**Background**

A camera-hire firm lends equipment to small film crews and survey teams. It needs an eight-rotor drone that carries a camcorder and steadies the picture in tilt and roll. The pilot pans by turning the aircraft. Hirers land hard, break propellers and change batteries in a hurry, so a drone must be back at work the same day.

**Goals**

- Carry the firm's 0.7 kg camcorder, and on special jobs 1.1 kg more at the camera.
- Fly for 9 minutes on one battery with the camcorder, hovering on about 530 W.
- Tilt the camera from 15° up to straight down and roll it 25° each way, at 100° a second or faster.
- Land under control after one motor or propeller fails.
- Hold position by itself, and show the pilot front from rear by eye.
- Let a hirer change propellers and landing gear in the field with hand tools, and the battery with none.

**Constraints**

- 400 a year. Build cost without camcorder and battery: €1,500 at most.
- Take-off mass with camcorder and battery below 5 kg, the limit of the firm's ordinary permit.
- With propellers off, it must fit the firm's existing cases, 800 mm square and 400 mm high inside.
- Battery, already in stock: four-cell lithium polymer, 14.8 V, 6.6 Ah, 132 A, 150 × 86 × 30 mm, 720 g.
- Camcorder: 1/4-20 tripod socket; the lens hood is 84 mm wide and 74 mm high, with its mouth 48 mm ahead of the socket. The body reaches 74 mm behind the socket.
- Other cameras, up to 130 mm wide, 90 mm high and 80 mm deep, must also fit.
- With the camera level in roll, it must clear flat ground by 10 mm at every tilt.
- Dry weather, 0 to 35 °C.

## Design

**What the brief asks in numbers**

- I plan for 4.1 kg with camcorder and battery, and so 5.2 kg with the extra 1.1 kg. That is 40 N and 51 N of lift, or 5.0 N and 6.4 N a rotor.
- The camera mount must hold 1.8 kg at both ends of its travel.
- The battery holds 14.8 × 6.6 = 98 Wh. Nine minutes at 530 W takes 80 Wh, or 81%.

**1. Propellers as large as the case allows**

Hover power falls as the discs grow. Eight 305 mm discs need about 210 W in theory to lift 40 N, or 530 W at 40% overall efficiency. Propellers of 254 mm would need about 305/254 = 1.2 times as much, and the flight would fall to about 7.5 minutes.

Eight equal arms with a 14 mm gap between tips put the motors 417 mm out. Even turned to its best angle, that aircraft is about 810 mm wide and misses the case. I alternate arms of 450 and 345 mm. Neighbouring motors are then 319 mm apart, the gap is the same, and with the propellers off the aircraft fits a 730 mm square. Folding arms would also fit, but they add eight joints that wear and work loose in hire.

**2. Motors chosen for the loaded hover**

Each rotor has a bought outrunner without gearing, good for 0.17 N m continuously and 0.25 N m at its 20 A limit.

- At 6,600 rpm the peak is 0.25 × 691 = 173 W at the shaft. At 60% of the ideal, that gives about 12 N.
- Torque follows thrust, so hover takes 0.25 × 5.0/12 = 0.10 N m, and 0.13 N m at 5.2 kg.
- With one rotor dead and its opposite slowed, the other six can give 72 N against 51 N. Two of one hand balance the torque of the other four only up to about 48 N in all, so at 5.2 kg the aircraft may turn as it lands. The flight controller therefore keeps the opposite rotor at about 6 N: the other two of its hand then give (51/2 − 6)/2 = 9.8 N each.

**3. Arms of square tube between two flat plates**

The arms are 10 × 10 × 1 mm tube in 6063-T6. At the outer hub bolt the tube has 3.2 mm holes top and bottom, which leave 362 mm⁴. Full thrust on a long arm gives 12 × 388 × 5/362 = 64 MPa, well under half the yield strength. Carbon tube would be lighter, but the mass limit doesn't need it and the cost aim speaks against it.

Two identical 2 mm plates of phenolic laminate clamp all eight arms, with two M3 bolts an arm. Flat sides let the tube seat without saddles. The motor leads run inside the arms through 8 × 6 mm side slots, kept small because legs and rotors twist the tube. The front arm is red and has red lamps; two rear arms have blue ones.

**4. Height built up from the ground**

The hood's lower lip swings at √(48² + 37²) = 60.6 mm about the tilt axis. With the axis 74 mm above the floor, 13 mm remains. Above it come:

- the roll axis at 168 mm
- the battery tray at 202 mm
- a cage 44 mm high
- rubber dampers 15 mm long
- the arms' centre at 270 mm

Battery and camera hang together on the four dampers. Two slack cords, looped round the hub's lower plate and the cage on opposite sides, catch both if the rubber tears. A drop of glue keeps each loop in place on the hub. The cords pull tight after a drop of about 5 mm, the power lead only after about 25 mm. Whether the laminate bears the jerk is to be tested. The battery's 720 g lowers the frequency at which the mount swings, so less rotor vibration reaches the picture.

**5. Four separate legs instead of skids**

A skid frame has to be changed whole after one bad corner. Four lattice legs, clamped to the short arms, come off with four bolts each and need no holes in the arms. The feet stand 251 mm from the centre, on the diagonals. At 1,600 legs a year a mould is worthwhile, so they are glass-filled nylon.

**6. Steadying the camera with geared servos**

Brushless direct-drive axes would run more smoothly, but they need motors, encoders and drivers of their own. For the cost aim I use one standard servo an axis: 1.75 N m at stall, a third of that continuously, 400° a second and 180° of travel. Only roll needs that speed, but with one type there is one spare to stock.

- **Roll.** The worst case is 25° of roll with the camera 15° up. The load's centre is then 108 mm below the axis and 20 mm to one side: 1.8 × 9.81 × (0.108 sin 25° + 0.020 cos 25°) = 1.1 N m, and the frame adds about 0.1. A bare servo holds 0.58 N m. A 17-tooth pinion on a 42-tooth wheel gives 1.37 N m and 162° a second.
- **Tilt.** The load's centre is at most 26 mm to one side of the axis: 1.8 × 9.81 × 0.026 = 0.46 N m. The roll ratio would need 272° of servo travel for 110° of tilt. A 28-tooth pinion needs 165° and gives 0.83 N m and 267° a second.

The camcorder sits behind the tilt axis, so its weight keeps the tilt gears on one flank throughout. In roll the load changes flanks about 11° off level, and the backlash shows there. If flight tests find it in the picture, a spring must hold the gears on one flank.

Each axis turns in two 685 ball bearings, bonded into 6 mm aluminium blocks. A press fit would close the play of so small a bearing.

**7. Power and control under one dome**

A square power ring shares the battery's current among eight motor controllers soldered beneath it. Hover takes 530/14.8 = 36 A; with all motors at rated torque the aircraft takes 68 A. Both battery leads are AWG8 and end in an XT90 plug, rated 90 A. All motors at their limit take 125 A for seconds, within the pack's 132 A; the plug's heating has to be worked out.

The flight controller sits above on soft dampers, with the compass and satellite boards over it. The dome stands on posts of its own, so wind on it doesn't shake the sensors. Air enters under its rim through a 3 mm gap and leaves by eight 10 mm holes, which dry-weather use allows.

The servos have their own supply and regulators. The receiver's socket doesn't accept a servo plug.

**Making**

- Arms: sawn and milled tube, anodised.
- Hub, cage and bridge plates: routed laminate. Three patterns make six plates.
- Legs and propellers: injection-moulded PA6-GF30.
- Hangers and uprights: milled 6061-T6.
- Adapters, pivots and wheels: turned aluminium; the wheels are hobbed. Pinions: brass.
- Cradle and clamp plates: laser-cut 5052 sheet; the cradle is folded.
- Dome: vacuum-formed PETG.
- Boards: circuit-board line.
- Bought: motors, servos, bearings, dampers, cords, spacers, radios, lamps and fasteners.

**Assembly and service**

1. Fit grommets, motor and leads to each arm on the bench.
2. Lay the lower plate on a flat jig over twelve standing bolts. Add arms, upper plate and nuts, then the last four bolts from above.
3. Clamp on the legs, then stick on lamps and buzzer.
4. Solder the controllers to the ring, mount it and solder the motor leads.
5. Fit the flight controller, then the upper half of the battery cage, and tie the two slack cords round cage and hub, each with a drop of glue on the hub.
6. Build the camera mount from the cradle outward and screw its tray to the cage posts.
7. Add the upper boards, dome, camera and battery. The propellers go on last.

The battery slides in from the side and is held by two straps. A propeller is held by one nut.

**Check against the brief**

- Payload: met by calculation. Eight rotors give 96 N against 51 N, and roll needs 1.2 of 1.37 N m at 25°. At the full 30° it needs about 1.4, slightly more than the servo holds continuously.
- 9 minutes on 530 W: not shown. It drains the pack to about the usual limit, and the 40% efficiency is a guess. Hover power is to be tested, and mass cut if it is higher.
- Travel: met, 20° up to 90° down and 30° each way.
- Speed: met by calculation, 162 and 267° a second without load; to be tested with the camera. In roll with 1.8 kg at 25°, the servo stalls at 4.1 N m on the wheel, which leaves 162 × (1 − 1.2/4.1) = 115° a second. A servo of 300° a second would leave only 86. At stall each servo draws about 4 A, all that its regulator gives, and both together take about 3.3 A from a flat battery through a 3 A fuse, so the fuse must be larger and the supply is to be tested.
- Landing after a rotor failure: lift suffices; control is to be tested, above all the heading at 5.2 kg.
- Position hold: to be tested. By estimate the motor current turns the compass by up to 10°; a correction has to be worked out, or the compass moved.
- Front and rear: marked by colour and lamps; to be tested at range.
- Field changes: met for propellers, battery and front legs. The rear legs are to be tested: lamp leads pass behind their clamps and one leg carries the aerial, so cable ties must be cut. The leads must be moved clear of the clamps, and the aerial off the leg.
- Hard landings: not shown. About 80 N on one foot, twice the weight, puts 80 × 189 × 5/362 = 209 MPa on a short arm at its outer hub bolt, about the yield strength. The legs must be sized to give way first.
- Mass: met, 4.1 kg by estimate. Special jobs at 5.2 kg exceed the ordinary permit, so the firm must be asked for another permit or a lighter load.
- Case: met, 730 mm square and 343 mm high.
- Other cameras: met by calculation. The largest, with its socket at mid-depth, swings at 65 mm, under plates 76 mm above the axis. The tilt servo is 10 mm from its side. But rolled more than about 20° toward the roll servo, its top edge would touch a hanger with a plain corner. At the hanger, 32 mm ahead of the tilt axis, that edge rises √(65² − 32²) = 57 mm and so stays 94 − 57 = 37 mm below the roll axis. The hanger's lower outer corner is therefore cut back by 14 × 6.5 mm. At 25° it reaches 67.5 sin 25° + 7.5 cos 25° = 35.3 mm toward the camera, which leaves about 2 mm, and the edge passes about 3 mm below the servo's case. Both gaps are to be checked on the first hanger cut. At 30° the camera would touch, so with one of this size the flight controller limits the roll to 25°.
- Ground clearance: met by camera and hood, 13 mm, but missed by the video lead. Its loop sinks as the camera tilts up and may touch the ground, so it must run along the cradle and cross at the tilt axis to the right upright, away from the tilt gears. Its fixings and the slack for the full tilt have to be worked out, and the lead is to be tested. Rolled by 20 to 30°, the hood's clearance falls to about 4 to 6 mm by estimate, so the pilot must land with the mount level.
- Temperature: to be tested, above all the controllers at full current.
- Cost: not costed, which must be done before release. Servos, aluminium tube and shared plate patterns serve it.

No fuse protects the motor controllers or the flight controller's thin supply lead, and a short could start a fire. Each needs its own fuse on the power ring, so that a short in a motor controller costs one rotor. The ratings and the room for nine on the narrow ring have to be worked out, and a test must show that the flight controller outlasts the dip in voltage.

Weak spots still open:

- The battery plug is the only isolator; the firm has yet to agree.
- A motor change needs a soldering iron, so it is depot work; plugs in the leads have to be worked out.
- The two servo plugs are alike and only marked; swapping them exchanges the axes, so one must be of another type.
- One set screw carries the tilt torque; its hold at the servo's peak is to be tested, and a pin fitted if it slips.

**To be done next**

The model that follows still lacks the changes called for above, such as the fuses and the video lead's new path.

1. Add the fuses, reroute the video lead, settle the other open points above, and test the cords, the servos' supply at stall and the landing after a rotor failure. These hold up the release.
2. Test the roll speed with 1.8 kg and check the gaps at the hanger, before heavier or larger cameras go out.

design.py (build123d, millimetres) builds the pieces and their assembly, and ends with product, the parts list, where each made piece names the folder of its shop programs. Its other words: bodies: what moves as one, the first standing still; joins: how the copies of a body hold; joints: a tree, each at 0 in the pose drawn; couples: gears, screws, belts and cables; order: each copy with the way it comes from, and how far; show: about six seconds of the product at work; in_place: wound, tied or threaded where it sits; yearly: how many are made in a year; spec: the ratings, loads, sizes and flows of such a product; drives: what moves each axis; tools: tool points with their payload; balances: it walks, flies, swims or balances; harnesses: wires and cables with their ends, holds and runs, cut to length. Part 1 of 2:

FILE: design.py
"""Eight-rotor camera aircraft with a two-axis camera mount. The red front arm points along -y."""

import math

from build123d import *


UP = (Align.CENTER, Align.CENTER, Align.MIN)
DOWN = (Align.CENTER, Align.CENTER, Align.MAX)
M3, M3_CLEAR, M3_FLATS, NUT_H, WASHER_T = 3, 3.2, 5.5, 2.4, 0.5
LEAD_IN = 0.3
SHEET = 2
RUBBER_T = 1.5  # pads in the legs' clamps and under the camera
CORNER = 1.8  # inside corners of routed and milled windows

# Arms, numbered clockwise from the front
ARMS, FRONT = 8, 270
ARM, ARM_WALL, ARM_Z = 10, 1, 270
LONG_R, SHORT_R, ARM_ROOT, ARM_TIP = 450, 345, 24, 20
STACK_PITCH = 45
BOLT_R = (STACK_PITCH / math.sqrt(2), 62)
WIRE_SLOT = (8, 6)  # no larger than the three leads need, as legs and rotors twist the tube
ROOT_SLOT_R = 75
TIP_SLOT_BACK = 35

# Hub and dome
HUB_FLAT = 80
HUB_HOLE, HUB_SPOKE = 42, 14
HUB_WINDOWS = ((29, 52), (59, 75))  # from and to, toward a flat
HUB_TOP, HUB_UNDER = ARM_Z + ARM / 2 + SHEET, ARM_Z - ARM / 2 - SHEET
DOME_WALL, DOME_SKIRT, DOME_DRAFT, DOME_CROWN, DOME_CORNER, DOME_BLEND = 1.1, 13, 3, 38, 12, 5
DOME_HOLE, DOME_POST = 3.5, 60  # it stands on the hub by four posts of its own, clear of the sensors' soft stack
DOME_GAP, DOME_VENTS = 3, (8, 10, 40)  # air comes in under the rim and leaves by holes in the crown: count, diameter, circle
DOME_Z, DOME_H = HUB_TOP + DOME_GAP, NUT_H + DOME_POST + DOME_WALL - DOME_GAP

# Power ring and motor controllers
BOARD_T = 1.6
RING_HALF, RING_BAND, RING_WINDOW, RING_FINGER, RING_LUG = 60.5, 39.5, 31.5, 4.5, 4
RING_TAB_X, RING_TAB_W, BAY_Y = 10.5, 11, 50
RING_BUMP = (2.7, 6.5)
RING_FIN = (20, 4, 5.7)  # the cooling end of each capacitor tab: width, flare, length
RING_FEED = 30  # the window is smaller on the battery's side, where the current is greatest
BATTERY_TAB, BATTERY_HOLES, BATTERY_DRILL = (26, 20), ((5.5, -15.5), (-5.5, -15.5)), 4.5
REGULATOR_TAB, SERVO_PADS = (-17, -24), ((-11.5, -25.9), (-15, -25.9))
RING_TURN = FRONT - 135  # its arrow corner points along the front arm
RING_SOCKET = (-32.5, -18)
BUZZER_PADS, LAMP_PADS = ((-31, -9.5), (-31, -7)), ((-41, 58.8), (-37.3, 58.8))
CONTROLLER, CONTROLLER_T, CONTROLLER_OFFSET = (44, 20.6), 1.2, 24
PHASE_X, PHASE_PITCH = 6, 7  # motor pads
WINDING_AMPS, BAY_AMPS = 20, 8.3  # each controller's limit, and what it takes from the pack at the motor's rated torque

# Board stack
STACK_BOARD, STACK_NOTCH = 52, (28, 8)
HEADER_X, HEADER_Y, SOCKET_Y = 7, 23, 11  # sockets and memory card lie to either side of the dome's posts
SHORT_SPACER, LONG_SPACER, SPACER_STUD, SPACER_THREAD = 8, 14, 8, 7
STACK_DAMPER, DAMPER_THREAD = (8, 10), 5
RING_Z = HUB_TOP + NUT_H + SHORT_SPACER
FLIGHT_Z = RING_Z + BOARD_T + NUT_H + STACK_DAMPER[1]  # a plastic nut keeps each damper's steel off the ring's copper
NAVI_Z = FLIGHT_Z + BOARD_T + LONG_SPACER
GPS_Z = NAVI_Z + BOARD_T + SHORT_SPACER

# Outrunner, heights from the top of the arm
MOTOR_D, MOTOR_H, MOTOR_BASE_H, BELL_SHOULDER, BELL_TOP_D = 35, 38, 9, 31, 20
MOTOR_HOLES = (25, 19)  # M3 pairs
MOTOR_WASHER = (9, 0.8)  # ISO 7093, which reaches the tube's side walls
MOTOR_FLOOR, MOTOR_LEAD_ANGLE, MOTOR_LEAD_Z = 5, 145, 5
SHAFT_D, SHAFT_PILOT, TUBE_D, TUBE_TOP = 4, 2, 11.5, 29
MOTOR_BEARING, MOTOR_BEARING_Z = (4, 9, 4), (2, 25)  # 684
STATOR_D, STATOR_Z, STATOR_H, STATOR_TEETH = 28, 12, 16, 12
MAGNETS, MAGNET_T, AIR_GAP, GRUB_Z = 14, 2, 0.3, 32.5

# Propeller and its adapter
ADAPTER_T, ADAPTER_H, ADAPTER_PCD, ADAPTER_SCREWS = 4, 22, 14, 3
ADAPTER_HOLE, ADAPTER_SINK, ADAPTER_PILOT = 2.2, (4.2, 2.2), 3
SEAT_D, SEAT_H, STUD_D, STUD_PITCH = 5.95, 5, 5, 0.8
PROP_D, PROP_PITCH, PROP_BORE, PROP_HUB = 305, 114, 6, (14, 7)
PROP_EDGE, PROP_STEEPEST = 0.9, 26  # the mould doesn't fill a sharper edge
# radius, chord, thickness
BLADE = ((4, 9, 5), (9, 9.5, 4.8), (16, 12, 4.2), (25, 17, 3.6), (36, 23, 3.2), (50, 28, 2.9), (66, 31, 2.7), (82, 31, 2.5),
         (98, 29, 2.3), (113, 25.5, 2), (126, 21.5, 1.8), (137, 17, 1.6), (145, 12.5, 1.5), (150, 8, 1.4), (PROP_D / 2, 4, 1.3))
AEROFOIL = ((0, 0), (0.1, 0.65), (0.33, 1), (0.67, 0.65), (1, 0))  # share of the chord, share of the thickness
PROP_ANGLES = (120, 20, 30, 30, 30, 40, 60, 40)

# Legs: (radius, height) of the struts' middles
LEG_W, LEG_CHORD, LEG_BRACE, LEG_WEB, LEG_DRAFT = 10, 2.2, 1.6, 2, 1
LEG_TOE, LEG_KNEE, LEG_HIP = (243, 2), (132, 240), (102, 248)
LEG_BRACES = ((240, 219), (205, 205), (192, 181), (164, 164), (148, 138), (122, 122), (106, 100), (81, 81), (59, 59))  # outer and inner height
LEG_SHIN = (57, 22)  # grooved on both sides
FOOT_R, FOOT_D, FOOT_HOLE, FOOT_T = 251, 22, 11, 3
CLAMP_R, CLAMP_L, CLAMP_H = (96, 134), 8, 25
CLAMP_WALL, CLAMP_PLATE_T, CLAMP_BOLTS, CLAMP_PLAY, CLAMP_ROOT = 4, 3, 17, 0.3, 1
# The plate is bolted flat on the jaw's cheeks, so the bolts bend neither; a pad in the bed, squeezed by a fifth, grips the arm with about 170 N
CLAMP_PAD, CLAMP_SQUEEZE = (CLAMP_L, ARM - 2 * CLAMP_ROOT), 0.3
CLAMP_FLOOR = ARM / 2 + RUBBER_T - CLAMP_SQUEEZE

# Battery cage
CAGE, CAGE_RAIL, CAGE_STRUT = (134, 102), 8, 4
POST_X, POST_Y, POST_H, POST_D = (-63, -12.5, 12.5, 63), 47, 40, 6
MOUNT_DAMPER = (10, 15)  # tapped at both ends, so that only round screw heads face the soft pack
CAGE_TOP = HUB_UNDER - NUT_H - MOUNT_DAMPER[1]
TRAY_Z = CAGE_TOP - 2 * SHEET - POST_H
BATTERY, BATTERY_EDGE, BATTERY_PAD = (150, 86, 30), 3, (8, 80, 4)
BATTERY_Z = TRAY_Z + SHEET + BATTERY_PAD[2]
STRAP_W, STRAP_T, STRAP_Y = 12, 1, 9
CORD_D, CORD_LOOP, CORD_BEND, CORD_AT = 2, (13, 23), 1.5, (26, -49)  # slack loops that catch the cage if its dampers tear: width and height inside

# Camera mount
MOUNT_Y, ROLL_Z, PITCH_Z, PITCH_DOWN = 8, 168, 74, 30
BLOCK_T, BLOCK_W, UPRIGHT_TOP = 6, 28, 153
BRIDGE_SCREW_Z, BRIDGE_POST_X, EDGE_THREAD, EDGE_DRILL = (88, 149), 27, 7, 8.5
BRIDGE = ((36, 180), (84, 154), (101, 154), (101, 83), (93, 83), (93, 134), (54, 157))  # right half of the outline
BRIDGE_SLOT = ((40, 170.5), (70, 154.5), 6)
HANGER_W, HANGER_SCREW_X, HANGER_END, HANGER_HOLE = 30, 10, 10, 14
HANGER_CUT = (14, 6.5)  # off the servo hanger's lower outer corner, so that the largest camera can roll by 25 degrees
PIVOT_BEARING, BEARING_LIP, BOND_GAP, SLIDE = (5, 11, 5), 9.5, 0.02, 0.01  # 685
BEARING_SEAT, JOURNAL_D = PIVOT_BEARING[1] + BOND_GAP, PIVOT_BEARING[0] - SLIDE  # retaining compound, as a press would close so small a bearing's play
PILOT_HOLE, PILOT_D, PILOT_H = 6, 5.9, 1.8
FLANGE_D, FLANGE_T, FLANGE_PCD, SHOULDER_D, SHOULDER_H = 20, 3, 13, 6.8, 1
JOURNAL_L = PIVOT_BEARING[2] - 0.3  # short of the inner ring, which the end screw clamps
FLAT_DEPTH, FLAT_L = 0.5, 4.5
ROLL, PITCH = 0, 1
MODULE, WHEEL_TEETH, PINION_TEETH, BACKLASH = 1, 42, (17, 28), 0.03  # roll and pitch pinion; each gear's teeth are thinned by the backlash
GEAR_Z, GEAR_W, WHEEL_HUB, WHEEL_L, WHEEL_HOLES = 2, 4, 13, 12, (6, 8, 26)  # holes: count, diameter, circle
WHEEL_SCREW_Z = (GEAR_Z + GEAR_W + WHEEL_L) / 2
PITCH_FLAT = BLOCK_T + WHEEL_SCREW_Z
ROLL_BOSS, ROLL_SCREWS = 10, 4
ROLL_SHOULDER = ROLL_BOSS + GEAR_W + GEAR_Z
GEAR_CENTRES = [MODULE * (WHEEL_TEETH + teeth) / 2 for teeth in PINION_TEETH]
GEAR_RATIO = [WHEEL_TEETH / teeth for teeth in PINION_TEETH]
SERVO_STALL, SERVO_AMPS, SERVO_SPEED, MESH_EFFICIENCY = 1.75, 4, 400, 0.95  # N m and amps at stall, degrees a second
SERVO, SERVO_HOLES, SERVO_LUG, SERVO_OFFSET, SERVO_PLAY = (40, 20, 25), (48, 10), (54, 2.5), 10, 0.2  # standard low-profile servo case
SERVO_CORNER = 2
SPLINE_TEETH, SPLINE_D, SPLINE_ROOT = 25, 5.9, 5.4  # standard 25-tooth servo spline
CRADLE_HALF, CRADLE_W, CRADLE_DROP, CRADLE_T, CRADLE_BEND = 90, 26, 43, 3, 3
CRADLE_SLOT = (60, 6.6)  # for the 1/4-20 UNC tripod screw
CRADLE_PAD, KNOB = (104, 24), (22, 6)
UPRIGHT_X = CRADLE_HALF + FLANGE_T + SHOULDER_H + BLOCK_T
BRIDGE_HALF = BLOCK_W / 2 + SHEET
FRONT_HANGER_Y = MOUNT_Y - BRIDGE_HALF - ROLL_SHOULDER - BLOCK_T / 2
REAR_HANGER_Y = MOUNT_Y + BRIDGE_HALF + FLANGE_T + SHOULDER_H + BLOCK_T / 2

# Camcorder, about the pitch axis, looking along -y
# It sits so far back that its hood swings clear of the ground, and its weight keeps the gears on one flank
CAMERA_X, CAMERA_W, CAMERA_TOP, CAMERA_FRONT, CAMERA_BACK = -20, 62, 23, -16, 66
CAMERA_FOOT = CRADLE_T + RUBBER_T - CRADLE_DROP
LENS_D, LENS_FRONT, HOOD, HOOD_FRONT = 57, -29, (84, 74), -48
LENS_Z, GLASS_D, HOOD_WINDOW = -7, 38, (12, 5, 25.5)  # window: width, height, height above the axis
HOOD_BACK, HOOD_WALL, BAYONET_D = LENS_FRONT + 6, 2, LENS_D - 3
TRIPOD_D, TRIPOD_PITCH, TRIPOD_L = 6.35, 1.27, CRADLE_T + RUBBER_T + 4.5  # 1/4-20 UNC

# Lights and radios
STRIP, STRIP_LAMPS, STRIP_BACK = (150, 8, 0.6), 9, 32
BUZZER, BUZZER_R = (12, 9), 108
RECEIVER, RECEIVER_X = (36, 20, 8), 0
TRANSMITTER, TRANSMITTER_Z = (24, 28, 36), 120


def arm_angle(k):
    return FRONT - 360 / ARMS * k


def arm_reach(k):
    return SHORT_R if k % 2 else LONG_R


def polar(r, angle):
    return r * math.cos(math.radians(angle)), r * math.sin(math.radians(angle))


# ---------------------------------------------------------------- airframe

def arm_holes(reach):
    return [*BOLT_R, reach - MOTOR_HOLES[0] / 2, reach + MOTOR_HOLES[0] / 2]


def arm_slots(reach):
    return [ROOT_SLOT_R, reach - TIP_SLOT_BACK]


def arm(reach):
    """Square tube along x; the origin lies on the hub's axis."""
    with BuildPart() as part:
        with BuildSketch(Plane.YZ.offset(ARM_ROOT)):
            Rectangle(ARM, ARM)
            Rectangle(ARM - 2 * ARM_WALL, ARM - 2 * ARM_WALL, mode=Mode.SUBTRACT)
        extrude(amount=reach + ARM_TIP - ARM_ROOT)
        with Locations(*[(x, 0) for x in arm_holes(reach)]):
            Hole(M3_CLEAR / 2)
        with BuildSketch(Plane.XZ):
            with Locations(*[(x, 0) for x in arm_slots(reach)]):
                SlotOverall(*WIRE_SLOT)
        extrude(amount=-ARM, mode=Mode.SUBTRACT)
    return part.part


def make_long_arm():
    return arm(LONG_R)


def make_short_arm():
    return arm(SHORT_R)


def make_centre_plate():
    half = math.pi / ARMS
    with BuildPart() as part:
        with BuildSketch() as plan:
            RegularPolygon(HUB_FLAT, ARMS, major_radius=False)
            fillet(plan.vertices(), DOME_CORNER)
            Circle(HUB_HOLE / 2, mode=Mode.SUBTRACT)
        extrude(amount=SHEET)
        for near, far in HUB_WINDOWS:
            a, b = (r * math.tan(half) - HUB_SPOKE / 2 / math.cos(half) for r in (near, far))
            with BuildSketch() as windows:
                with PolarLocations(0, ARMS, math.degrees(half)):
                    Polygon((near, -a), (far, -b), (far, b), (near, a), align=None)
                fillet(windows.vertices(), 3)
            extrude(amount=SHEET, mode=Mode.SUBTRACT)
        for r in BOLT_R:
            with PolarLocations(r, ARMS):
                Hole(M3_CLEAR / 2)
    return part.part


def dome_body(inset=0.0, below=0.0):
    """The dome as a solid, inset from its outer face, and carried on below its rim."""
    lean = math.tan(math.radians(DOME_DRAFT))
    shoulder = HUB_FLAT - DOME_SKIRT * lean
    slope = math.atan2(DOME_H - DOME_SKIRT, shoulder - DOME_CROWN)
    rows = ((HUB_FLAT - inset + below * lean, -below),
            (shoulder - inset, DOME_SKIRT - inset * math.tan(math.pi / 4 - slope / 2)),
            (DOME_CROWN - inset * math.tan(slope / 2), DOME_H - inset))
    with BuildPart() as part:
        for flat, z in rows:
            with BuildSketch(Plane.XY.offset(z)) as row:
                RegularPolygon(flat, ARMS, major_radius=False)
                fillet(row.vertices(), DOME_CORNER - inset)
        loft(ruled=True)
        for _, z in rows[1:]:
            fillet(part.edges().filter_by_position(Axis.Z, z - 0.01, z + 0.01), DOME_BLEND - inset)
    return part.part


def dome_holes():
    """Place and diameter of the screw holes and vents in the crown."""
    count, d, circle = DOME_VENTS
    return [*[(polar(BOLT_R[0], 90 * k), DOME_HOLE) for k in range(4)], *[(polar(circle / 2, 360 * (k + 0.5) / count), d) for k in range(count)]]


def make_dome():
    outside, room = dome_body(), dome_body(DOME_WALL, 1)
    with BuildPart() as part:
        add(outside)
        add(room, mode=Mode.SUBTRACT)
        for at, d in dome_holes():
            with Locations((*at, DOME_H)):
                Hole(d / 2, 5)
    return part.part


def on_chord(top, z):
    """The point at height z on the leg's chord that runs from top to the toe."""
    return LEG_TOE[0] + (top[0] - LEG_TOE[0]) * (z - LEG_TOE[1]) / (top[1] - LEG_TOE[1]), z


def grown(corners, by):
    """The corners of an anticlockwise polygon whose sides have moved outward."""
    points = [Vector(c) for c in corners]
    normals = [(b - a).normalized().rotate(Axis.Z, -90) for a, b in zip(points, points[1:] + points[:1])]
    return [p + (m + n) * (by / (1 + m.dot(n))) for p, m, n in zip(points, normals[-1:] + normals, normals)]


def drafted(corners, grow, radius, levels):
    """A rounded polygon, grown by grow, lofted through levels of (z, further growth)."""
    with BuildPart() as part:
        for z, more in levels:
            with BuildSketch(Plane.XY.offset(z)) as level:
                Polygon(*grown(corners, grow + more), align=None)
                fillet(level.vertices(), radius)
        loft(ruled=True)
    return part.part


def jaw_room(r):
    """The arm's bed in the leg's jaw at radius r, open toward +z."""
    half, wider = (ARM + CLAMP_PLAY) / 2, 2 * CLAMP_FLOOR * math.tan(math.radians(LEG_DRAFT))
    with BuildPart() as part:
        with BuildSketch(Plane.YZ.offset(r)) as bed:
            with Locations((ARM_Z, 0)):
                Polygon((-half, -CLAMP_FLOOR), (half, -CLAMP_FLOOR), (half + wider, CLAMP_FLOOR), (-half - wider, CLAMP_FLOOR), align=None)
            fillet(bed.vertices().group_by(Axis.Y)[0], CLAMP_ROOT)
        extrude(amount=CLAMP_L / 2 + 1, both=True)
    return part.part


def make_leg():
    """Lattice leg, lying as it is moulded: x outward, y up, z across."""
    lean = math.tan(math.radians(LEG_DRAFT))
    ridge = lambda half, way=-1: [(-half, way * half * lean), (0, 0), (half, way * half * lean)]
    saddle = ARM_Z - ARM / 2 - 1.8
    head = [LEG_HIP, LEG_KNEE, (CLAMP_R[1] + 2, saddle), (CLAMP_R[0] - 2, saddle)]
    outline = [(LEG_TOE[0] - 0.2, LEG_TOE[1]), (LEG_TOE[0] + 0.2, LEG_TOE[1]), *head[1:], LEG_HIP]
    cells = [[LEG_HIP, on_chord(LEG_HIP, LEG_BRACES[0][1]), LEG_KNEE]]
    cells += [[on_chord(LEG_HIP, a[1]), on_chord(LEG_HIP, b[1]), on_chord(LEG_KNEE, b[0]), on_chord(LEG_KNEE, a[0])] for a, b in zip(LEG_BRACES, LEG_BRACES[1:])]
    frame = drafted(outline, LEG_CHORD - LEG_BRACE / 2, 0.8, ridge(LEG_W / 2))
    windows = [drafted(cell, -LEG_BRACE / 2, 0.8, ridge(LEG_W, 1)) for cell in cells]
    shin = [*[on_chord(LEG_HIP, z) for z in LEG_SHIN], *[on_chord(LEG_KNEE, z) for z in LEG_SHIN[::-1]]]
    pockets = [drafted(corners, grow, 0.5, [(side * LEG_WEB / 2, 0), (side * LEG_W, LEG_W * lean)]) for corners, grow in ((head, -LEG_BRACE / 2), (shin, -0.3)) for side in (1, -1)]
    blocks = [[(r + i * CLAMP_L / 2, ARM_Z + j * CLAMP_H / 2) for i, j in ((-1, -1), (1, -1), (1, 1), (-1, 1))] for r in CLAMP_R]
    back, lips = CLAMP_FLOOR + CLAMP_WALL, ARM / 2
    jaws = [drafted(block, 0, 1, [(-back, -back * lean), (0, 0), (lips, -lips * lean)]) for block in blocks]
    beds = [jaw_room(r) for r in CLAMP_R]
    with BuildPart() as part:
        with BuildSketch(Plane.XZ.offset(1)):
            with Locations((FOOT_R, 0)):
                Circle(FOOT_D / 2)
                Circle(FOOT_HOLE / 2, mode=Mode.SUBTRACT)
        extrude(amount=-FOOT_T - 2)
        with BuildSketch(Plane.YZ.offset(FOOT_R)):  # draft on the foot's faces
            Polygon(*[(-more, z) for z, more in ridge(FOOT_D)], *[(FOOT_T + more, z) for z, more in ridge(FOOT_D)[::-1]], align=None)
        extrude(amount=FOOT_D, both=True, mode=Mode.INTERSECT)
        add(frame)
        add(windows + pockets, mode=Mode.SUBTRACT)
        add(jaws)
        add(beds, mode=Mode.SUBTRACT)
        with Locations(*[(r, ARM_Z) for r in CLAMP_R]), GridLocations(0, CLAMP_BOLTS, 1, 2):
            for turn in (0, 180):
                Cone(M3_CLEAR / 2, M3_CLEAR / 2 + CLAMP_H * lean, CLAMP_H, rotation=(turn, 0, 0), align=UP, mode=Mode.SUBTRACT)
    return part.part


def make_clamp_plate():
    with BuildPart() as part:
        with BuildSketch():
            RectangleRounded(CLAMP_L, CLAMP_H, 2)
        extrude(amount=CLAMP_PLATE_T)
        with GridLocations(0, CLAMP_BOLTS, 1, 2):
            Hole(M3_CLEAR / 2)
    return part.part


def make_clamp_pad():
    with BuildPart() as part:
        with BuildSketch():
            Rectangle(*CLAMP_PAD)
        extrude(amount=RUBBER_T)
    return part.part


# ---------------------------------------------------------------- rotors

def make_propeller_adapter():
    with BuildPart() as part:
        Cylinder(BELL_TOP_D / 2, ADAPTER_T, align=UP)
        Cylinder(SEAT_D / 2, ADAPTER_T + SEAT_H, align=UP)
        chamfer(part.edges().sort_by(Axis.Z)[-1], (SEAT_D - STUD_D) / 2)
        Cylinder(STUD_D / 2, ADAPTER_H, align=UP)
        chamfer(part.edges().sort_by(Axis.Z)[-1], 2 * LEAD_IN)
        Cylinder(SHAFT_D / 2, ADAPTER_PILOT, align=UP, mode=Mode.SUBTRACT)
        with Locations((0, 0, ADAPTER_T)), PolarLocations(ADAPTER_PCD / 2, ADAPTER_SCREWS):
            CounterBoreHole(ADAPTER_HOLE / 2, ADAPTER_SINK[0] / 2, ADAPTER_SINK[1])
    return part.part


def blade_edges(r, chord, hand):
    """Leading and trailing edge (y, z) of the blade along +x; hand 1 turns anticlockwise from above."""
    twist_in = min(max((r - BLADE[1][0]) / (BLADE[3][0] - BLADE[1][0]), 0), 1)
    angle = twist_in * min(math.atan(PROP_PITCH / (2 * math.pi * r)), math.radians(PROP_STEEPEST))
    wide, drop = chord * math.cos(angle), chord * math.sin(angle)
    front, top = wide * (0.5 - 0.1 * twist_in), drop / 4
    return (hand * front, top), (hand * (front - wide), top - drop)


def propeller(hand, bore=PROP_BORE):
    """Two blades about a hub whose middle is the origin."""
    with BuildPart() as blade:
        for r, chord, thick in BLADE:
            (y0, z0), (y1, z1) = blade_edges(r, chord, hand)
            belly = (thick - PROP_EDGE) * max(0.5 - r / 100, 0.1)
            back = thick - PROP_EDGE - belly
            upper, lower = ([(y0 + (y1 - y0) * s, z0 + (z1 - z0) * s + way * (PROP_EDGE / 2 + rise * f)) for s, f in AEROFOIL] for way, rise in ((1, back), (-1, belly)))
            with BuildSketch(Plane.YZ.offset(r)):
                with BuildLine():
                    Spline(*upper)
                    Line(upper[-1], lower[-1])
                    Spline(*lower[::-1])
                    Line(lower[0], upper[0])
                make_face()
        loft()
    with BuildPart() as part:
        with BuildSketch():
            with Locations(Rot(0, 0, 90)):
                Circle(PROP_HUB[0] / 2)
        extrude(amount=PROP_HUB[1] / 2, both=True, taper=2)
        with PolarLocations(0, 2):
            add(blade.part)
        Hole(bore / 2)
    return part.part


def make_clockwise_propeller():
    return propeller(-1)


def make_anticlockwise_propeller():
    return propeller(1)


# ---------------------------------------------------------------- boards

def make_power_ring():
    bump, tip = RING_BUMP, RING_HALF - RING_FINGER
    post = RING_FINGER - RING_BAND
    fin = [(RING_TAB_W / 2, 0), (RING_FIN[0] / 2, RING_FIN[1]), (RING_FIN[0] / 2, RING_FIN[2])]
    with BuildPart() as part:
        with BuildSketch() as plan:
            Rectangle(2 * RING_BAND, 2 * RING_BAND)
            with BuildSketch(mode=Mode.SUBTRACT) as window:
                Rectangle(2 * RING_WINDOW, RING_WINDOW, align=(Align.CENTER, Align.MIN))
                Rectangle(2 * RING_FEED, RING_FEED, align=(Align.CENTER, Align.MAX))
                rows = window.vertices().group_by(Axis.Y)
                chamfer(rows[0] + rows[-1], 3)
            with PolarLocations(0, 4):
                # corner finger with the bus pads of two bays, and the capacitor tab
                Polygon((-RING_BAND, RING_BAND), (post, RING_BAND), (post, BAY_Y - bump[1] / 2), (post + bump[0], BAY_Y - bump[1] / 2),
                        (post + bump[0], BAY_Y + bump[1] / 2), (post, BAY_Y + bump[1] / 2), (post, RING_HALF), (-tip, RING_HALF), (-RING_HALF, tip),
                        (-BAY_Y - bump[1] / 2, tip), (-BAY_Y - bump[1] / 2, tip - bump[0]), (-BAY_Y + bump[1] / 2, tip - bump[0]),
                        (-BAY_Y + bump[1] / 2, tip), (-RING_BAND, tip), align=None)
                with Locations((RING_TAB_X, BAY_Y)):
                    Rectangle(RING_TAB_W, RING_HALF - RING_BAND)
                with Locations((RING_TAB_X, RING_HALF)):
                    Polygon(*fin, *[(-x, y) for x, y in fin[::-1]], align=None)
            with PolarLocations(BOLT_R[0], 3, 0, 270):  # the battery tab is the fourth hole's lug
                RegularPolygon(RING_LUG, 8, major_radius=False, rotation=22.5)
            with Locations((0, -RING_FEED)):
                Rectangle(*BATTERY_TAB, align=(Align.CENTER, Align.MIN))
            with Locations(REGULATOR_TAB):
                Rectangle(8, 8, align=(Align.MIN, Align.MAX))
            with Locations((RING_SOCKET[0], 0)):
                Rectangle(8, 7 - RING_SOCKET[1], align=(Align.CENTER, Align.MAX))
            fillet(plan.vertices(), 0.6)
        extrude(amount=BOARD_T)
        with PolarLocations(BOLT_R[0], 4):
            Hole(M3_CLEAR / 2)
        with Locations(*BATTERY_HOLES):
            Hole(BATTERY_DRILL / 2)
    return part.part


def make_motor_controller():
    with BuildPart() as part:
        with BuildSketch():
            RectangleRounded(*CONTROLLER, 1)
        extrude(amount=CONTROLLER_T)
    return part.part


def stack_board(notched):
    """Notches at front and rear leave room for the flight controller's servo plugs."""
    with BuildPart() as part:
        with BuildSketch() as plan:
            Rectangle(STACK_BOARD, STACK_BOARD)
            if notched:
                with GridLocations(0, STACK_BOARD, 1, 2):
                    Rectangle(STACK_NOTCH[0], 2 * STACK_NOTCH[1], mode=Mode.SUBTRACT)
            fillet(plan.vertices(), 3)
        extrude(amount=BOARD_T)
        with GridLocations(STACK_PITCH, STACK_PITCH, 2, 2):
            Hole(M3_CLEAR / 2)
    return part.part


def make_flight_controller():
    return stack_board(False)


def make_navigation_board():
    return stack_board(True)


def make_satellite_board():
    return stack_board(True)


# ---------------------------------------------------------------- battery cage and camera mount

def make_cage_plate():
    """Lattice plate, used as the cage's top and as the battery tray."""
    inside = Vector(CAGE[0] / 2 - CAGE_RAIL, CAGE[1] / 2 - CAGE_RAIL)
    slant = math.degrees(math.atan2(inside.Y, inside.X))
    hangers = (FRONT_HANGER_Y, REAR_HANGER_Y)
    seat = BOLT_R[1] / math.sqrt(2) - MOUNT_DAMPER[0] / 2 - 1
    with BuildPart() as part:
        with BuildSketch():
            RectangleRounded(*CAGE, 4)
        extrude(amount=SHEET)
        with BuildSketch() as windows:
            Rectangle(2 * inside.X, 2 * inside.Y)
            for angle in (0, 90, slant, -slant):
                Rectangle(3 * inside.length, CAGE_STRUT, rotation=angle, mode=Mode.SUBTRACT)
            for y in hangers:
                rail = [(side * v * inside.X / inside.Y, v) for side, v in ((-1, y - 3.5), (1, y - 3.5), (1, y + 3.5), (-1, y + 3.5))]
                Polygon(*rail, align=None, mode=Mode.SUBTRACT)
                with Locations((0, (y + math.copysign(POST_Y, y)) / 2)):  # web from the hanger to the posts
                    Rectangle(HANGER_W, POST_Y - abs(y), mode=Mode.SUBTRACT)
                for side in (-1, 1):  # gussets under the dampers
                    gusset = ((seat, seat * inside.Y / inside.X), (inside.X, inside.Y), (seat, inside.Y))
                    Polygon(*[(side * u, math.copysign(v, y)) for u, v in gusset], align=None, mode=Mode.SUBTRACT)
            fillet(windows.vertices(), CORNER)
        extrude(amount=SHEET, mode=Mode.SUBTRACT)
        with Locations(*[(x, side * POST_Y) for x in POST_X for side in (-1, 1)], *[(side * HANGER_SCREW_X, y) for y in hangers for side in (-1, 1)]):
            Hole(M3_CLEAR / 2)
        with PolarLocations(BOLT_R[1], 4, 45):
            Hole(M3_CLEAR / 2)
    return part.part


def make_bridge_plate():
    """Front and rear plate of the roll frame, about the roll axis."""
    right = [(x, z - ROLL_Z) for x, z in BRIDGE]
    with BuildPart() as part:
        with BuildSketch() as plan:
            Polygon(*right[::-1], *[(-x, y) for x, y in right], align=None)
            fillet(plan.vertices(), 3.5)
            for side in (-1, 1):
                a, b = (Vector(side * x, z - ROLL_Z) for x, z in BRIDGE_SLOT[:2])
                SlotCenterPoint((a + b) / 2, b, BRIDGE_SLOT[2], mode=Mode.SUBTRACT)
        extrude(amount=SHEET)
        Hole(PILOT_HOLE / 2)
        with PolarLocations(FLANGE_PCD / 2, ROLL_SCREWS):
            Hole(M3_CLEAR / 2)
        for side in (-1, 1):
            with Locations((side * BRIDGE_POST_X, 0), *[(side * (UPRIGHT_X - BLOCK_T / 2), z - ROLL_Z) for z in BRIDGE_SCREW_Z]):
                Hole(M3_CLEAR / 2)
    return part.part


def servo_holes(axis):
    """Where the servo's lugs are screwed, about the driven axis."""
    return [(GEAR_CENTRES[axis] + SERVO_OFFSET + i * SERVO_HOLES[0] / 2, j * SERVO_HOLES[1] / 2) for i in (-1, 1) for j in (-1, 1)]


def hanger_threads():
    return [((side * HANGER_SCREW_X, ROLL_Z - TRAY_Z, BLOCK_T / 2), (0, 1, 0)) for side in (-1, 1)]


def upright_threads():
    return [((z - PITCH_Z, side * BLOCK_W / 2, BLOCK_T / 2), (0, -side, 0)) for z in BRIDGE_SCREW_Z for side in (-1, 1)]


def bearing_block(outline, edge_threads, axis=None):
    """A plate with a bearing seat about z, tapped holes in its edges, and along +x the window for that axis's servo."""
    with BuildPart() as part:
        extrude(outline, amount=BLOCK_T)
        with Locations((0, 0, BLOCK_T)):
            CounterBoreHole(BEARING_LIP / 2, BEARING_SEAT / 2, PIVOT_BEARING[2])
        chamfer(part.faces().sort_by(Axis.Z)[-1].inner_wires().sort_by_distance((0, 0, BLOCK_T))[0].edges(), LEAD_IN)
        if axis is not None:
            with BuildSketch():
                with Locations((GEAR_CENTRES[axis] + SERVO_OFFSET, 0)):
                    RectangleRounded(SERVO[0] + 2 * SERVO_PLAY, SERVO[1] + 2 * SERVO_PLAY, SERVO_CORNER + SERVO_PLAY)
            extrude(amount=BLOCK_T, mode=Mode.SUBTRACT)
            with Locations(*servo_holes(axis)):
                Hole(M3 / 2)
        with Locations(*[Plane(at, z_dir=along) for at, along in edge_threads]):
            Cylinder(M3 / 2, EDGE_THREAD, align=UP, mode=Mode.SUBTRACT)
            Cylinder((M3 - 0.5) / 2, EDGE_DRILL, align=UP, mode=Mode.SUBTRACT)
    return part.part


def make_servo_hanger():
    top, end = ROLL_Z - TRAY_Z, GEAR_CENTRES[ROLL] + SERVO_OFFSET + SERVO_LUG[0] / 2 + 1
    with BuildSketch() as outline:
        Polygon((-HANGER_W / 2, top), (HANGER_W / 2, top), (HANGER_W / 2, -BLOCK_W / 2), (end, -BLOCK_W / 2),
                (end, BLOCK_W / 2 - HANGER_CUT[1]), (end - HANGER_CUT[0], BLOCK_W / 2), (-HANGER_W / 2, BLOCK_W / 2), align=None)
        fillet(outline.vertices().filter_by_position(Axis.Y, top + 1, BLOCK_W), 4)
        with Locations((0, top / 2)):
            Circle(HANGER_HOLE / 2, mode=Mode.SUBTRACT)
    return bearing_block(outline.sketch, hanger_threads(), ROLL)


def make_rear_hanger():
    top = ROLL_Z - TRAY_Z
    with BuildSketch() as outline:
        Polygon((-HANGER_W / 2, top), (HANGER_W / 2, top), (HANGER_W / 2, top + 10), (HANGER_END - 2, HANGER_END), (2 - HANGER_END, HANGER_END), (-HANGER_W / 2, top + 10), align=None)
        fillet(outline.vertices().filter_by_position(Axis.Y, top + 1, BLOCK_W), 7)
        with Locations((0, top / 2)):
            Circle(HANGER_HOLE / 2, mode=Mode.SUBTRACT)
    return bearing_block(outline.sketch, hanger_threads())


def make_upright():
    with BuildSketch() as outline:
        with Locations((-HANGER_END, 0)):
            Rectangle(UPRIGHT_TOP - PITCH_Z + HANGER_END, BLOCK_W, align=(Align.MIN, Align.CENTER))
        fillet(outline.vertices().group_by(Axis.X)[0], HANGER_END)
    return bearing_block(outline.sketch, upright_threads(), PITCH)


def pivot(journal, flat_at=None):
    """Flanged stub axle; the flange's seat is z = 0, and the flat is counted from the shoulder. Without a flat it is tapped through."""
    shoulder = FLANGE_T + SHOULDER_H
    with BuildPart() as part:
        Cylinder(PILOT_D / 2, PILOT_H, align=DOWN)
        Cylinder(FLANGE_D / 2, FLANGE_T, align=UP)
        Cylinder(SHOULDER_D / 2, shoulder, align=UP)
        Cylinder(JOURNAL_D / 2, shoulder + journal, align=UP)
        ends = part.edges().sort_by(Axis.Z)
        chamfer([ends[0], ends[-1]], LEAD_IN)
        with PolarLocations(FLANGE_PCD / 2, 2):
            Hole(M3 / 2)
        if flat_at:
            with Locations((0, JOURNAL_D / 2 - FLAT_DEPTH, shoulder + flat_at)):
                Box(JOURNAL_D, 1, FLAT_L, align=(Align.CENTER, Align.MIN, Align.CENTER), mode=Mode.SUBTRACT)
        else:
            Hole(M3 / 2)
    return part.part


def make_idle_pivot():
    return pivot(JOURNAL_L)


def make_pitch_pivot():
    return pivot(BLOCK_T + WHEEL_L, PITCH_FLAT)


def gear_outline(teeth):
    """Involute teeth of 20 degrees, one of them on +x."""
    pitch, pressure = MODULE * teeth / 2, math.radians(20)
    base, root, tip = pitch * math.cos(pressure), pitch - 1.25 * MODULE, pitch + MODULE
    involute = lambda angle: math.tan(angle) - angle
    half = lambda r: math.degrees((math.pi * MODULE / 2 - BACKLASH) / (2 * pitch) + involute(pressure) - involute(math.acos(min(base / r, 1))))
    radii = [root + (tip - root) * i / 4 for i in range(5)]
    with BuildSketch() as outline:
        with BuildLine():
            for k in range(teeth):
                at = 360 * k / teeth
                Spline(*[polar(r, at - half(r)) for r in radii])
                RadiusArc(polar(tip, at - half(tip)), polar(tip, at + half(tip)), -tip)
                Spline(*[polar(r, at + half(r)) for r in radii[::-1]])
                RadiusArc(polar(root, at + half(root)), polar(root, at + 360 / teeth - half(root)), -root)
        make_face()
    return outline.sketch


def roll_wheel_threads():
    return [*[((*polar(FLANGE_PCD / 2, 360 * k / ROLL_SCREWS), 0), (0, 0, 1)) for k in range(ROLL_SCREWS)], ((0, 0, ROLL_SHOULDER + JOURNAL_L), (0, 0, -1))]


def make_roll_wheel():
    """Wheel and front journal of the roll axis in one piece; its seat on the bridge plate is z = 0."""
    teeth = gear_outline(WHEEL_TEETH)
    with BuildPart() as part:
        Cylinder(PILOT_D / 2, PILOT_H, align=DOWN)
        Cylinder(FLANGE_D / 2, ROLL_BOSS, align=UP)
        Cylinder(SHOULDER_D / 2, ROLL_SHOULDER, align=UP)
        Cylinder(JOURNAL_D / 2, ROLL_SHOULDER + JOURNAL_L, align=UP)
        ends = part.edges().sort_by(Axis.Z)
        chamfer([ends[0], ends[-1]], LEAD_IN)
        extrude(Pos(0, 0, ROLL_BOSS) * teeth, amount=GEAR_W)
        with Locations(*[Plane(at, z_dir=along) for at, along in roll_wheel_threads()]):
            Cylinder(M3 / 2, EDGE_THREAD, align=UP, mode=Mode.SUBTRACT)
            Cylinder((M3 - 0.5) / 2, EDGE_DRILL, align=UP, mode=Mode.SUBTRACT)
    return part.part


def make_pitch_wheel():
    teeth = gear_outline(WHEEL_TEETH)
    with BuildPart() as part:
        extrude(Pos(0, 0, GEAR_Z) * teeth, amount=GEAR_W)
        Cylinder(SHOULDER_D / 2, GEAR_Z, align=UP)
        with Locations((0, 0, GEAR_Z)):
            Cylinder(WHEEL_HUB / 2, WHEEL_L - GEAR_Z, align=UP)
        Hole(PIVOT_BEARING[0] / 2)
        chamfer(part.edges().filter_by(GeomType.CIRCLE).group_by(SortBy.RADIUS)[0], LEAD_IN)
        with PolarLocations(WHEEL_HOLES[2] / 2, WHEEL_HOLES[0]):
            Hole(WHEEL_HOLES[1] / 2)
        with Locations(Plane((0, 0, WHEEL_SCREW_Z), z_dir=(0, 1, 0))):
            Cylinder(M3 / 2, WHEEL_HUB, align=UP, mode=Mode.SUBTRACT)
    return part.part


def spline_corners(play=0.0):
    return [polar(((SPLINE_ROOT if k % 2 else SPLINE_D) - play) / 2, 180 * k / SPLINE_TEETH) for k in range(2 * SPLINE_TEETH)]


def pinion(axis):
    teeth = gear_outline(PINION_TEETH[axis])
    with BuildPart() as part:
        extrude(teeth, amount=GEAR_W)
        with BuildSketch():
            Polygon(*spline_corners(), align=None)
        extrude(amount=GEAR_W, mode=Mode.SUBTRACT)
    return part.part


def make_roll_pinion():
    return pinion(ROLL)


def make_pitch_pinion():
    return pinion(PITCH)


def make_cradle():
    """Bent strip about the pitch axis, which is x."""
    with BuildPart() as part:
        with BuildSketch(Plane.XZ):
            RectangleRounded(2 * CRADLE_HALF, 2 * CRADLE_DROP, CRADLE_BEND + CRADLE_T)
            RectangleRounded(2 * (CRADLE_HALF - CRADLE_T), 2 * (CRADLE_DROP - CRADLE_T), CRADLE_BEND, mode=Mode.SUBTRACT)
        extrude(amount=CRADLE_W, both=True)
        with BuildSketch(Plane.YZ):
            Circle(CRADLE_W / 2)
            Rectangle(CRADLE_W, CRADLE_DROP + 1, align=(Align.CENTER, Align.MAX))
            Circle(PILOT_HOLE / 2, mode=Mode.SUBTRACT)
            with PolarLocations(FLANGE_PCD / 2, 2, 90):
                Circle(M3_CLEAR / 2, mode=Mode.SUBTRACT)
        extrude(amount=CRADLE_HALF + 1, both=True, mode=Mode.INTERSECT)
        with BuildSketch(Plane.XY.offset(-CRADLE_DROP)):
            SlotOverall(*CRADLE_SLOT)
        extrude(amount=CRADLE_T, mode=Mode.SUBTRACT)
    return part.part


def make_cradle_pad():
    with BuildPart() as part:
        with BuildSketch():
            RectangleRounded(*CRADLE_PAD, 3)
            SlotOverall(*CRADLE_SLOT, mode=Mode.SUBTRACT)
        extrude(amount=RUBBER_T)
    return part.part


# ---------------------------------------------------------------- bought: the outrunner

def make_motor_base():
    r = MOTOR_D / 2
    with BuildPart() as part:
        with BuildSketch(Plane.XZ):
            Polygon((4, 0), (r - 2, 0), (r, 4), (r, MOTOR_BASE_H), (r - 1.5, MOTOR_BASE_H), (r - 1.5, MOTOR_FLOOR),
                    (TUBE_D / 2, MOTOR_FLOOR), (TUBE_D / 2, TUBE_TOP), (4, TUBE_TOP), align=None)
        revolve(axis=Axis.Z)
        Cylinder(MOTOR_BEARING[1] / 2, MOTOR_BEARING_Z[0] + MOTOR_BEARING[2], align=UP, mode=Mode.SUBTRACT)
        with Locations((0, 0, TUBE_TOP)):
            Hole(MOTOR_BEARING[1] / 2, MOTOR_BEARING[2])
        with Locations(*motor_holes()):
            Cylinder(M3 / 2, MOTOR_FLOOR, align=UP, mode=Mode.SUBTRACT)
        with PolarLocations(r - 2, 3, 225, 270):  # cooling inlets
            Box(10, 8, 2 * (MOTOR_BASE_H - 2), mode=Mode.SUBTRACT)
    return part.part


def motor_holes():
    return [polar(MOTOR_HOLES[k % 2] / 2, 90 * k) for k in range(4)]


def make_motor_stator():
    with BuildPart() as part:
        with BuildSketch(Plane.XY.offset(STATOR_Z)):
            Circle(STATOR_D / 2)
            with PolarLocations(0, STATOR_TEETH, 180 / STATOR_TEETH):
                Polygon((7.4, -0.9), (12.8, -2.4), (13, -0.7), (15, -0.7), (15, 0.7), (13, 0.7), (12.8, 2.4), (7.4, 0.9), align=None, mode=Mode.SUBTRACT)
            Circle(TUBE_D / 2, mode=Mode.SUBTRACT)
        extrude(amount=STATOR_H)
    return part.part


def make_motor_winding():
    """A coil round each tooth, and the ring of wires that joins them underneath."""
    with BuildPart() as coil:
        with BuildSketch(Plane.YZ.offset(8)):
            with Locations((0, STATOR_Z + STATOR_H / 2)):
                SlotOverall(STATOR_H + 3.6, 4.1, rotation=90)
                Rectangle(2.1, STATOR_H, mode=Mode.SUBTRACT)
        extrude(amount=4.5)
    with BuildPart() as part:
        with BuildSketch(Plane.XY.offset(STATOR_Z - 2.5)):
            Circle(10.5)
            Circle(9, mode=Mode.SUBTRACT)
        extrude(amount=1.2)
        with PolarLocations(0, STATOR_TEETH):
            add(coil.part)
    return part.part


def make_motor_bearing():
    bore, outside, width = MOTOR_BEARING
    with BuildPart() as part:
        Cylinder(outside / 2, width, align=UP)
        Hole(bore / 2)
        with BuildSketch(Plane.XY, Plane.XY.offset(width - 0.3)):  # shields
            Circle(outside / 2 - 0.7)
            Circle(bore / 2 + 0.8, mode=Mode.SUBTRACT)
        extrude(amount=0.3, mode=Mode.SUBTRACT)
    return part.part


def make_motor_bell():
    r, inside = MOTOR_D / 2, STATOR_D / 2 + AIR_GAP + MAGNET_T
    with BuildPart() as part:
        with BuildSketch(Plane.XZ):
            Polygon((inside, MOTOR_BASE_H + 0.5), (r, MOTOR_BASE_H + 0.5), (r, BELL_SHOULDER), (BELL_TOP_D / 2, MOTOR_H), (SHAFT_D / 2, MOTOR_H), (SHAFT_D / 2, TUBE_TOP),
                    (2.8, TUBE_TOP), (2.8, TUBE_TOP + 1), (6, TUBE_TOP + 1), (6, MOTOR_H - 5), (12.5, MOTOR_H - 5), (inside, BELL_SHOULDER - 1), align=None)
        revolve(axis=Axis.Z)
        with Locations((0, 0, MOTOR_H)):
            with PolarLocations(13, 6, 30):  # cooling outlets
                Hole(2.5, 10)
            with PolarLocations(ADAPTER_PCD / 2, ADAPTER_SCREWS):
                Hole(0.99, 5)
        with Locations(Plane((0, 0, GRUB_Z), z_dir=(-1, 0, 0))):
            Cylinder(M3 / 2, r, align=UP, mode=Mode.SUBTRACT)
    return part.part


def make_motor_magnets():
    """Fourteen magnets on their retaining ring."""
    inside = STATOR_D / 2 + AIR_GAP
    with BuildPart() as part:
        with BuildSketch(Plane.XY.offset(STATOR_Z - 1)):
            Circle(inside + MAGNET_T)
            Circle(inside, mode=Mode.SUBTRACT)
        extrude(amount=STATOR_H + 1)
        with Locations((0, 0, STATOR_Z)), PolarLocations(inside, MAGNETS):
            Box(3 * MAGNET_T, 1.4, STATOR_H, align=UP, mode=Mode.SUBTRACT)
    return part.part


def make_motor_shaft():
    with BuildPart() as part:
        with Locations((0, 0, 0.5)):
            Cylinder(SHAFT_D / 2 - 0.01, MOTOR_H + SHAFT_PILOT - 0.5, align=UP)
        chamfer(part.edges().filter_by(GeomType.CIRCLE), LEAD_IN)
        with BuildSketch(Plane.XY.offset(MOTOR_BEARING_Z[0])):  # groove for a DIN 6799 clip
            Circle(SHAFT_D)
            Circle(1.6, mode=Mode.SUBTRACT)
        extrude(amount=-0.65, mode=Mode.SUBTRACT)
    return part.part


def make_motor_circlip():
    with BuildPart() as part:
        with BuildSketch(Plane.XY.offset(MOTOR_BEARING_Z[0])):
            Circle(3.5)
            Circle(1.6, mode=Mode.SUBTRACT)
            Rectangle(4, 2.7, align=(Align.MIN, Align.CENTER), mode=Mode.SUBTRACT)
        extrude(amount=-0.6)
    return part.part


# ---------------------------------------------------------------- bought: fasteners and bearings

def make_button_screw(length):
    """ISO 7380 M3."""
    with BuildPart() as part:
        with BuildSketch(Plane.XZ):
            with BuildLine():
                Polyline((1.3, 1.65), (0, 1.65), (0, -length), (1.15, -length), (M3 / 2, 0.35 - length), (M3 / 2, 0), (2.85, 0), (2.85, 0.25))
                RadiusArc((2.85, 0.25), (1.3, 1.65), -3.2)
            make_face()
        revolve(axis=Axis.Z)
        with BuildSketch(Plane.XY.offset(0.6)):
            RegularPolygon(1, 6, major_radius=False)
        extrude(amount=2, mode=Mode.SUBTRACT)
    return part.part


def make_cap_screw(d, length, head, key):
    """ISO 4762."""
    with BuildPart() as part:
        Cylinder(head / 2, d, align=UP)
        Cylinder(d / 2, length, align=DOWN)
        ends = part.edges().sort_by(Axis.Z)
        chamfer([ends[0], ends[-1]], d / 10)
        with BuildSketch(Plane.XY.offset(0.45 * d)):
            RegularPolygon(key / 2, 6, major_radius=False)
        extrude(amount=d, mode=Mode.SUBTRACT)
    return part.part


def make_set_screw(length):
    """ISO 4026 M3."""
    with BuildPart() as part:
        Cylinder(M3 / 2, length, align=DOWN)
        chamfer(part.edges().sort_by(Axis.Z)[0], 0.35)
        with BuildSketch():
            RegularPolygon(0.75, 6, major_radius=False)
        extrude(amount=-1.5, mode=Mode.SUBTRACT)
    return part.part


def make_nut(d, flats, high, collar=0.0):
    """ISO 4032 or a hexagonal spacer, or with the collar of its nylon ring ISO 10511."""
    with BuildPart() as part:
        with BuildSketch():
            RegularPolygon(flats / 2, 6, major_radius=False)
        extrude(amount=high)
        if collar:
            with Locations((0, 0, high)):
                Cone(0.47 * flats, 0.4 * flats, collar, align=UP)
        Hole(d / 2)
    return part.part


def make_ring(bore, outside, width):
    """A washer, a round spacer, or one ring of a ball bearing."""
    with BuildPart() as part:
        Cylinder(outside / 2, width, align=UP)
        Hole(bore / 2)
    return part.part


def make_spacer(length):
    with BuildPart() as part:
        with BuildSketch():
            RegularPolygon(M3_FLATS / 2, 6, major_radius=False)
        extrude(amount=length)
        Cylinder(M3 / 2, length + SPACER_STUD, align=UP)
        Cylinder(M3 / 2, SPACER_THREAD, align=UP, mode=Mode.SUBTRACT)
    return part.part


def make_damper(d, length, stud):
    """Tapped at z = 0; the other end has a stud, or is tapped too if stud is negative."""
    with BuildPart() as part:
        with BuildSketch(Plane.XZ):
            with BuildLine():
                Polyline((d / 2, length - 1), (d / 2, length), (M3 / 2, length), (M3 / 2, length + stud), (0, length + stud),
                         (0, DAMPER_THREAD), (M3 / 2, DAMPER_THREAD), (M3 / 2, 0), (d / 2, 0), (d / 2, 1))
                ThreePointArc((d / 2, 1), (d / 2 - 0.7, length / 2), (d / 2, length - 1))
            make_face()
        revolve(axis=Axis.Z)
    return part.part


def make_grommet():
    """Oval grommet; z = 0 is the arm's outer face."""
    long, wide = WIRE_SLOT
    with BuildPart() as part:
        for z, thick, more in ((0, 0.8, 2), (-ARM_WALL, ARM_WALL, 0), (-ARM_WALL - 0.5, 0.5, 0.8)):
            with BuildSketch(Plane.XY.offset(z)):
                SlotOverall(long + more, wide + more)
            extrude(amount=thick)
        with BuildSketch():
            SlotOverall(long - 1, wide - 1)
        extrude(amount=3, both=True, mode=Mode.SUBTRACT)
    return part.part


def make_camera_screw():
    with BuildPart() as part:
        Cylinder(KNOB[0] / 2, KNOB[1], align=UP)
        with PolarLocations(KNOB[0] / 2 + 0.4, 20):
            Hole(0.9)
        Cylinder(TRIPOD_D / 2, TRIPOD_L, align=DOWN)
    return part.part

# ---------------------------------------------------------------- bought: units

def make_servo():
    """About its output; the top of the case is z = 0."""
    with BuildPart() as part:
        with BuildSketch():
            with Locations((SERVO_OFFSET, 0)):
                RectangleRounded(SERVO[0], SERVO[1], SERVO_CORNER)
        extrude(amount=-SERVO[2])
        chamfer(part.edges().group_by(Axis.Z)[0], 0.8)
        with BuildSketch(Plane.XY.offset(-BLOCK_T)):
            with Locations((SERVO_OFFSET, 0)):
                RectangleRounded(SERVO_LUG[0], SERVO[1] - 2, 1.5)
                with GridLocations(*SERVO_HOLES, 2, 2):
                    Circle(1.75, mode=Mode.SUBTRACT)
        extrude(amount=-SERVO_LUG[1])
        Cylinder(6.5, 1, align=UP)
        with Locations((0, 0, 1)):
            Hole(3.55, 7)
    return part.part


def make_servo_output():
    with BuildPart() as part:
        with Locations((0, 0, GEAR_Z)):
            Cylinder(3.5, GEAR_Z + 5.95, align=DOWN)
        with BuildSketch(Plane.XY.offset(GEAR_Z)):
            Polygon(*spline_corners(0.04), align=None)
        extrude(amount=GEAR_W - 0.2)
        with Locations((0, 0, GEAR_Z + GEAR_W)):
            Hole(M3 / 2, 7)
    return part.part


def make_battery():
    with BuildPart() as part:
        Box(*BATTERY, align=UP)
        fillet(part.edges(), BATTERY_EDGE)
    return part.part


def make_battery_pad():
    with BuildPart() as part:
        Box(*BATTERY_PAD, align=UP)
    return part.part


def make_battery_strap():
    """A loop round battery and tray; z = 0 is the tray's underside."""
    low = BATTERY_Z - TRAY_Z
    with BuildSketch() as held:
        with Locations((0, low + BATTERY[2] / 2)):
            RectangleRounded(BATTERY[0], BATTERY[2], BATTERY_EDGE)
        Polygon((-CAGE[0] / 2, 0), (CAGE[0] / 2, 0), (BATTERY[0] / 2, low - 1), (BATTERY[0] / 2, low + BATTERY_EDGE),
                (-BATTERY[0] / 2, low + BATTERY_EDGE), (-BATTERY[0] / 2, low - 1), align=None)
    with BuildPart() as part:
        with BuildSketch(Plane.XZ):
            offset(held.sketch, amount=STRAP_T)
            add(held.sketch, mode=Mode.SUBTRACT)
        extrude(amount=STRAP_W / 2, both=True)
    return part.part


def make_safety_cord():
    """A slack loop round a rib of the hub's lower plate and a rail of the cage; z = 0 is the rib's top."""
    wide, high = CORD_LOOP
    with BuildPart() as part:
        with BuildSketch(Plane.YZ):
            with Locations((0, -high / 2)):
                RectangleRounded(wide + 2 * CORD_D, high + 2 * CORD_D, CORD_BEND + CORD_D)
                RectangleRounded(wide, high, CORD_BEND, mode=Mode.SUBTRACT)
        extrude(amount=CORD_D / 2, both=True)
    return part.part


def make_light_strip():
    with BuildPart() as part:
        Box(*STRIP, align=DOWN)
        with GridLocations(STRIP[0] / STRIP_LAMPS, 0, STRIP_LAMPS, 1):
            Box(5, 5, STRIP[2] + 1.6, align=DOWN)
    return part.part


def make_buzzer():
    with BuildPart() as part:
        Cylinder(BUZZER[0] / 2, BUZZER[1], align=DOWN)
        with Locations((0, 0, -BUZZER[1])):
            Cylinder(1, 2, align=UP, mode=Mode.SUBTRACT)
    return part.part


def make_receiver():
    with BuildPart() as part:
        Box(*RECEIVER, align=UP)
        fillet(part.edges().filter_by(Axis.Z), 2)
        chamfer(part.edges().group_by(Axis.Z)[-1], 0.8)
    return part.part


def make_video_transmitter():
    with BuildPart() as part:
        Box(*TRANSMITTER, align=(Align.MIN, Align.CENTER, Align.CENTER))
        fillet(part.edges().filter_by(Axis.X), 2)
        with Locations(Plane.YZ.offset(TRANSMITTER[0])), GridLocations(4, 0, 5, 1):  # cooling ribs
            Box(2, TRANSMITTER[2], 4, mode=Mode.SUBTRACT)
    return part.part


def make_camcorder():
    middle, high = (CAMERA_TOP + CAMERA_FOOT) / 2, CAMERA_TOP - CAMERA_FOOT
    with BuildPart() as part:
        with BuildSketch(Plane.XZ.offset(-CAMERA_BACK)) as section:
            with Locations((0, middle)):
                Rectangle(CAMERA_W, high)
            fillet(section.vertices().group_by(Axis.Y)[-1], 24)
            fillet(section.vertices().group_by(Axis.Y)[0], 9)
        extrude(amount=CAMERA_BACK - CAMERA_FRONT)
        fillet(part.edges().filter_by(Plane.XZ), 3)
        with BuildSketch(Plane.XZ):  # lens barrel
            with Locations((0, LENS_Z)):
                Circle(LENS_D / 2)
        extrude(amount=-LENS_FRONT)
        with BuildSketch(Plane.XZ.offset(-HOOD_BACK)):
            with Locations((0, LENS_Z)):
                Circle(LENS_D)
                Circle(BAYONET_D / 2, mode=Mode.SUBTRACT)
        extrude(amount=HOOD_WALL, mode=Mode.SUBTRACT)
        for d, deep in ((LENS_D - 6, 2), (LENS_D - 14, 4), (GLASS_D - 3, 8)):
            with BuildSketch(Plane.XZ.offset(-LENS_FRONT)):
                with Locations((0, LENS_Z)):
                    Circle(d / 2)
            extrude(amount=-deep, mode=Mode.SUBTRACT)
        with BuildSketch(Plane.XZ.offset(-LENS_FRONT - 8)):  # the front element's seat, behind its retaining lip
            with Locations((0, LENS_Z)):
                Circle(GLASS_D / 2)
        extrude(amount=2.7, mode=Mode.SUBTRACT)
        with BuildSketch(Plane.YZ.offset(CAMERA_W / 2 - 6)):  # folded screen
            with Locations((CAMERA_BACK - 37, -12)):
                RectangleRounded(70, 42, 8)
        extrude(amount=13)
        fillet(part.edges().group_by(Axis.X)[-1], 3)
        with BuildSketch(Plane.XZ.offset(-CAMERA_BACK)):  # its own battery
            with Locations((0, -12)):
                RectangleRounded(32, 44, 4)
        extrude(amount=-8)
        with BuildSketch(Plane.XY.offset(CAMERA_TOP - 3)):  # microphone
            with Locations((0, CAMERA_FRONT + 18)):
                RectangleRounded(24, 22, 5)
        extrude(amount=5)
        with Locations((0, 0, CAMERA_FOOT)):
            Cylinder(TRIPOD_D / 2, 6, align=UP, mode=Mode.SUBTRACT)
    return part.part


def make_lens_hood():
    with BuildPart() as part:
        for wall, mode in ((0, Mode.ADD), (HOOD_WALL, Mode.SUBTRACT)):
            for y, z, less in ((HOOD_BACK - wall, LENS_Z / 2, 8), (HOOD_FRONT, 0, 0)):
                with BuildSketch(Plane.XZ.offset(-y)):
                    with Locations((0, z)):
                        RectangleRounded(HOOD[0] - less - 2 * wall, HOOD[1] - less / 2 - 2 * wall, 9 - wall)
            loft(mode=mode)
        with BuildSketch(Plane.XZ):
            with Locations((0, LENS_Z)):
                Circle(BAYONET_D / 2)
            with Locations((0, HOOD_WINDOW[2])):
                SlotOverall(*HOOD_WINDOW[:2])
        extrude(amount=-LENS_FRONT, mode=Mode.SUBTRACT)
    return part.part


def make_lens():
    with BuildPart() as part:
        with BuildSketch(Plane.XZ):
            with BuildLine():
                Polyline((0, 6), (0, 0), (GLASS_D / 2, 0), (GLASS_D / 2, 2))
                RadiusArc((GLASS_D / 2, 2), (0, 6), -48)
            make_face()
        revolve(axis=Axis.Z)
    return part.part


# ---------------------------------------------------------------- places

def frame(origin, x, z):
    return Plane(origin, x_dir=x, z_dir=z).location


def lift(z):
    return Pos(0, 0, z)


def point(place, x, y, z):
    return [round(v, 2) for v in (place * Pos(x, y, z)).position]


def way(place, x, y, z):
    return [round(v, 4) for v in ((place * Pos(x, y, z)).position - place.position).normalized()]


def arm_name(k):
    return f"Short arm-{k // 2 + 1}" if k % 2 else f"Long arm-{k // 2}" if k else "Front arm-1"


def stack(z):
    """The four columns of the board stack, which stand on the short arms."""
    return [Rot(0, 0, arm_angle(k)) * Pos(BOLT_R[0], 0, z) for k in SHORT]


ABOVE, BELOW, LEFT, RIGHT, AHEAD, BEHIND = (0, 0, 1), (0, 0, -1), (-1, 0, 0), (1, 0, 0), (0, -1, 0), (0, 1, 0)
FLIP = Rot(180, 0, 0)
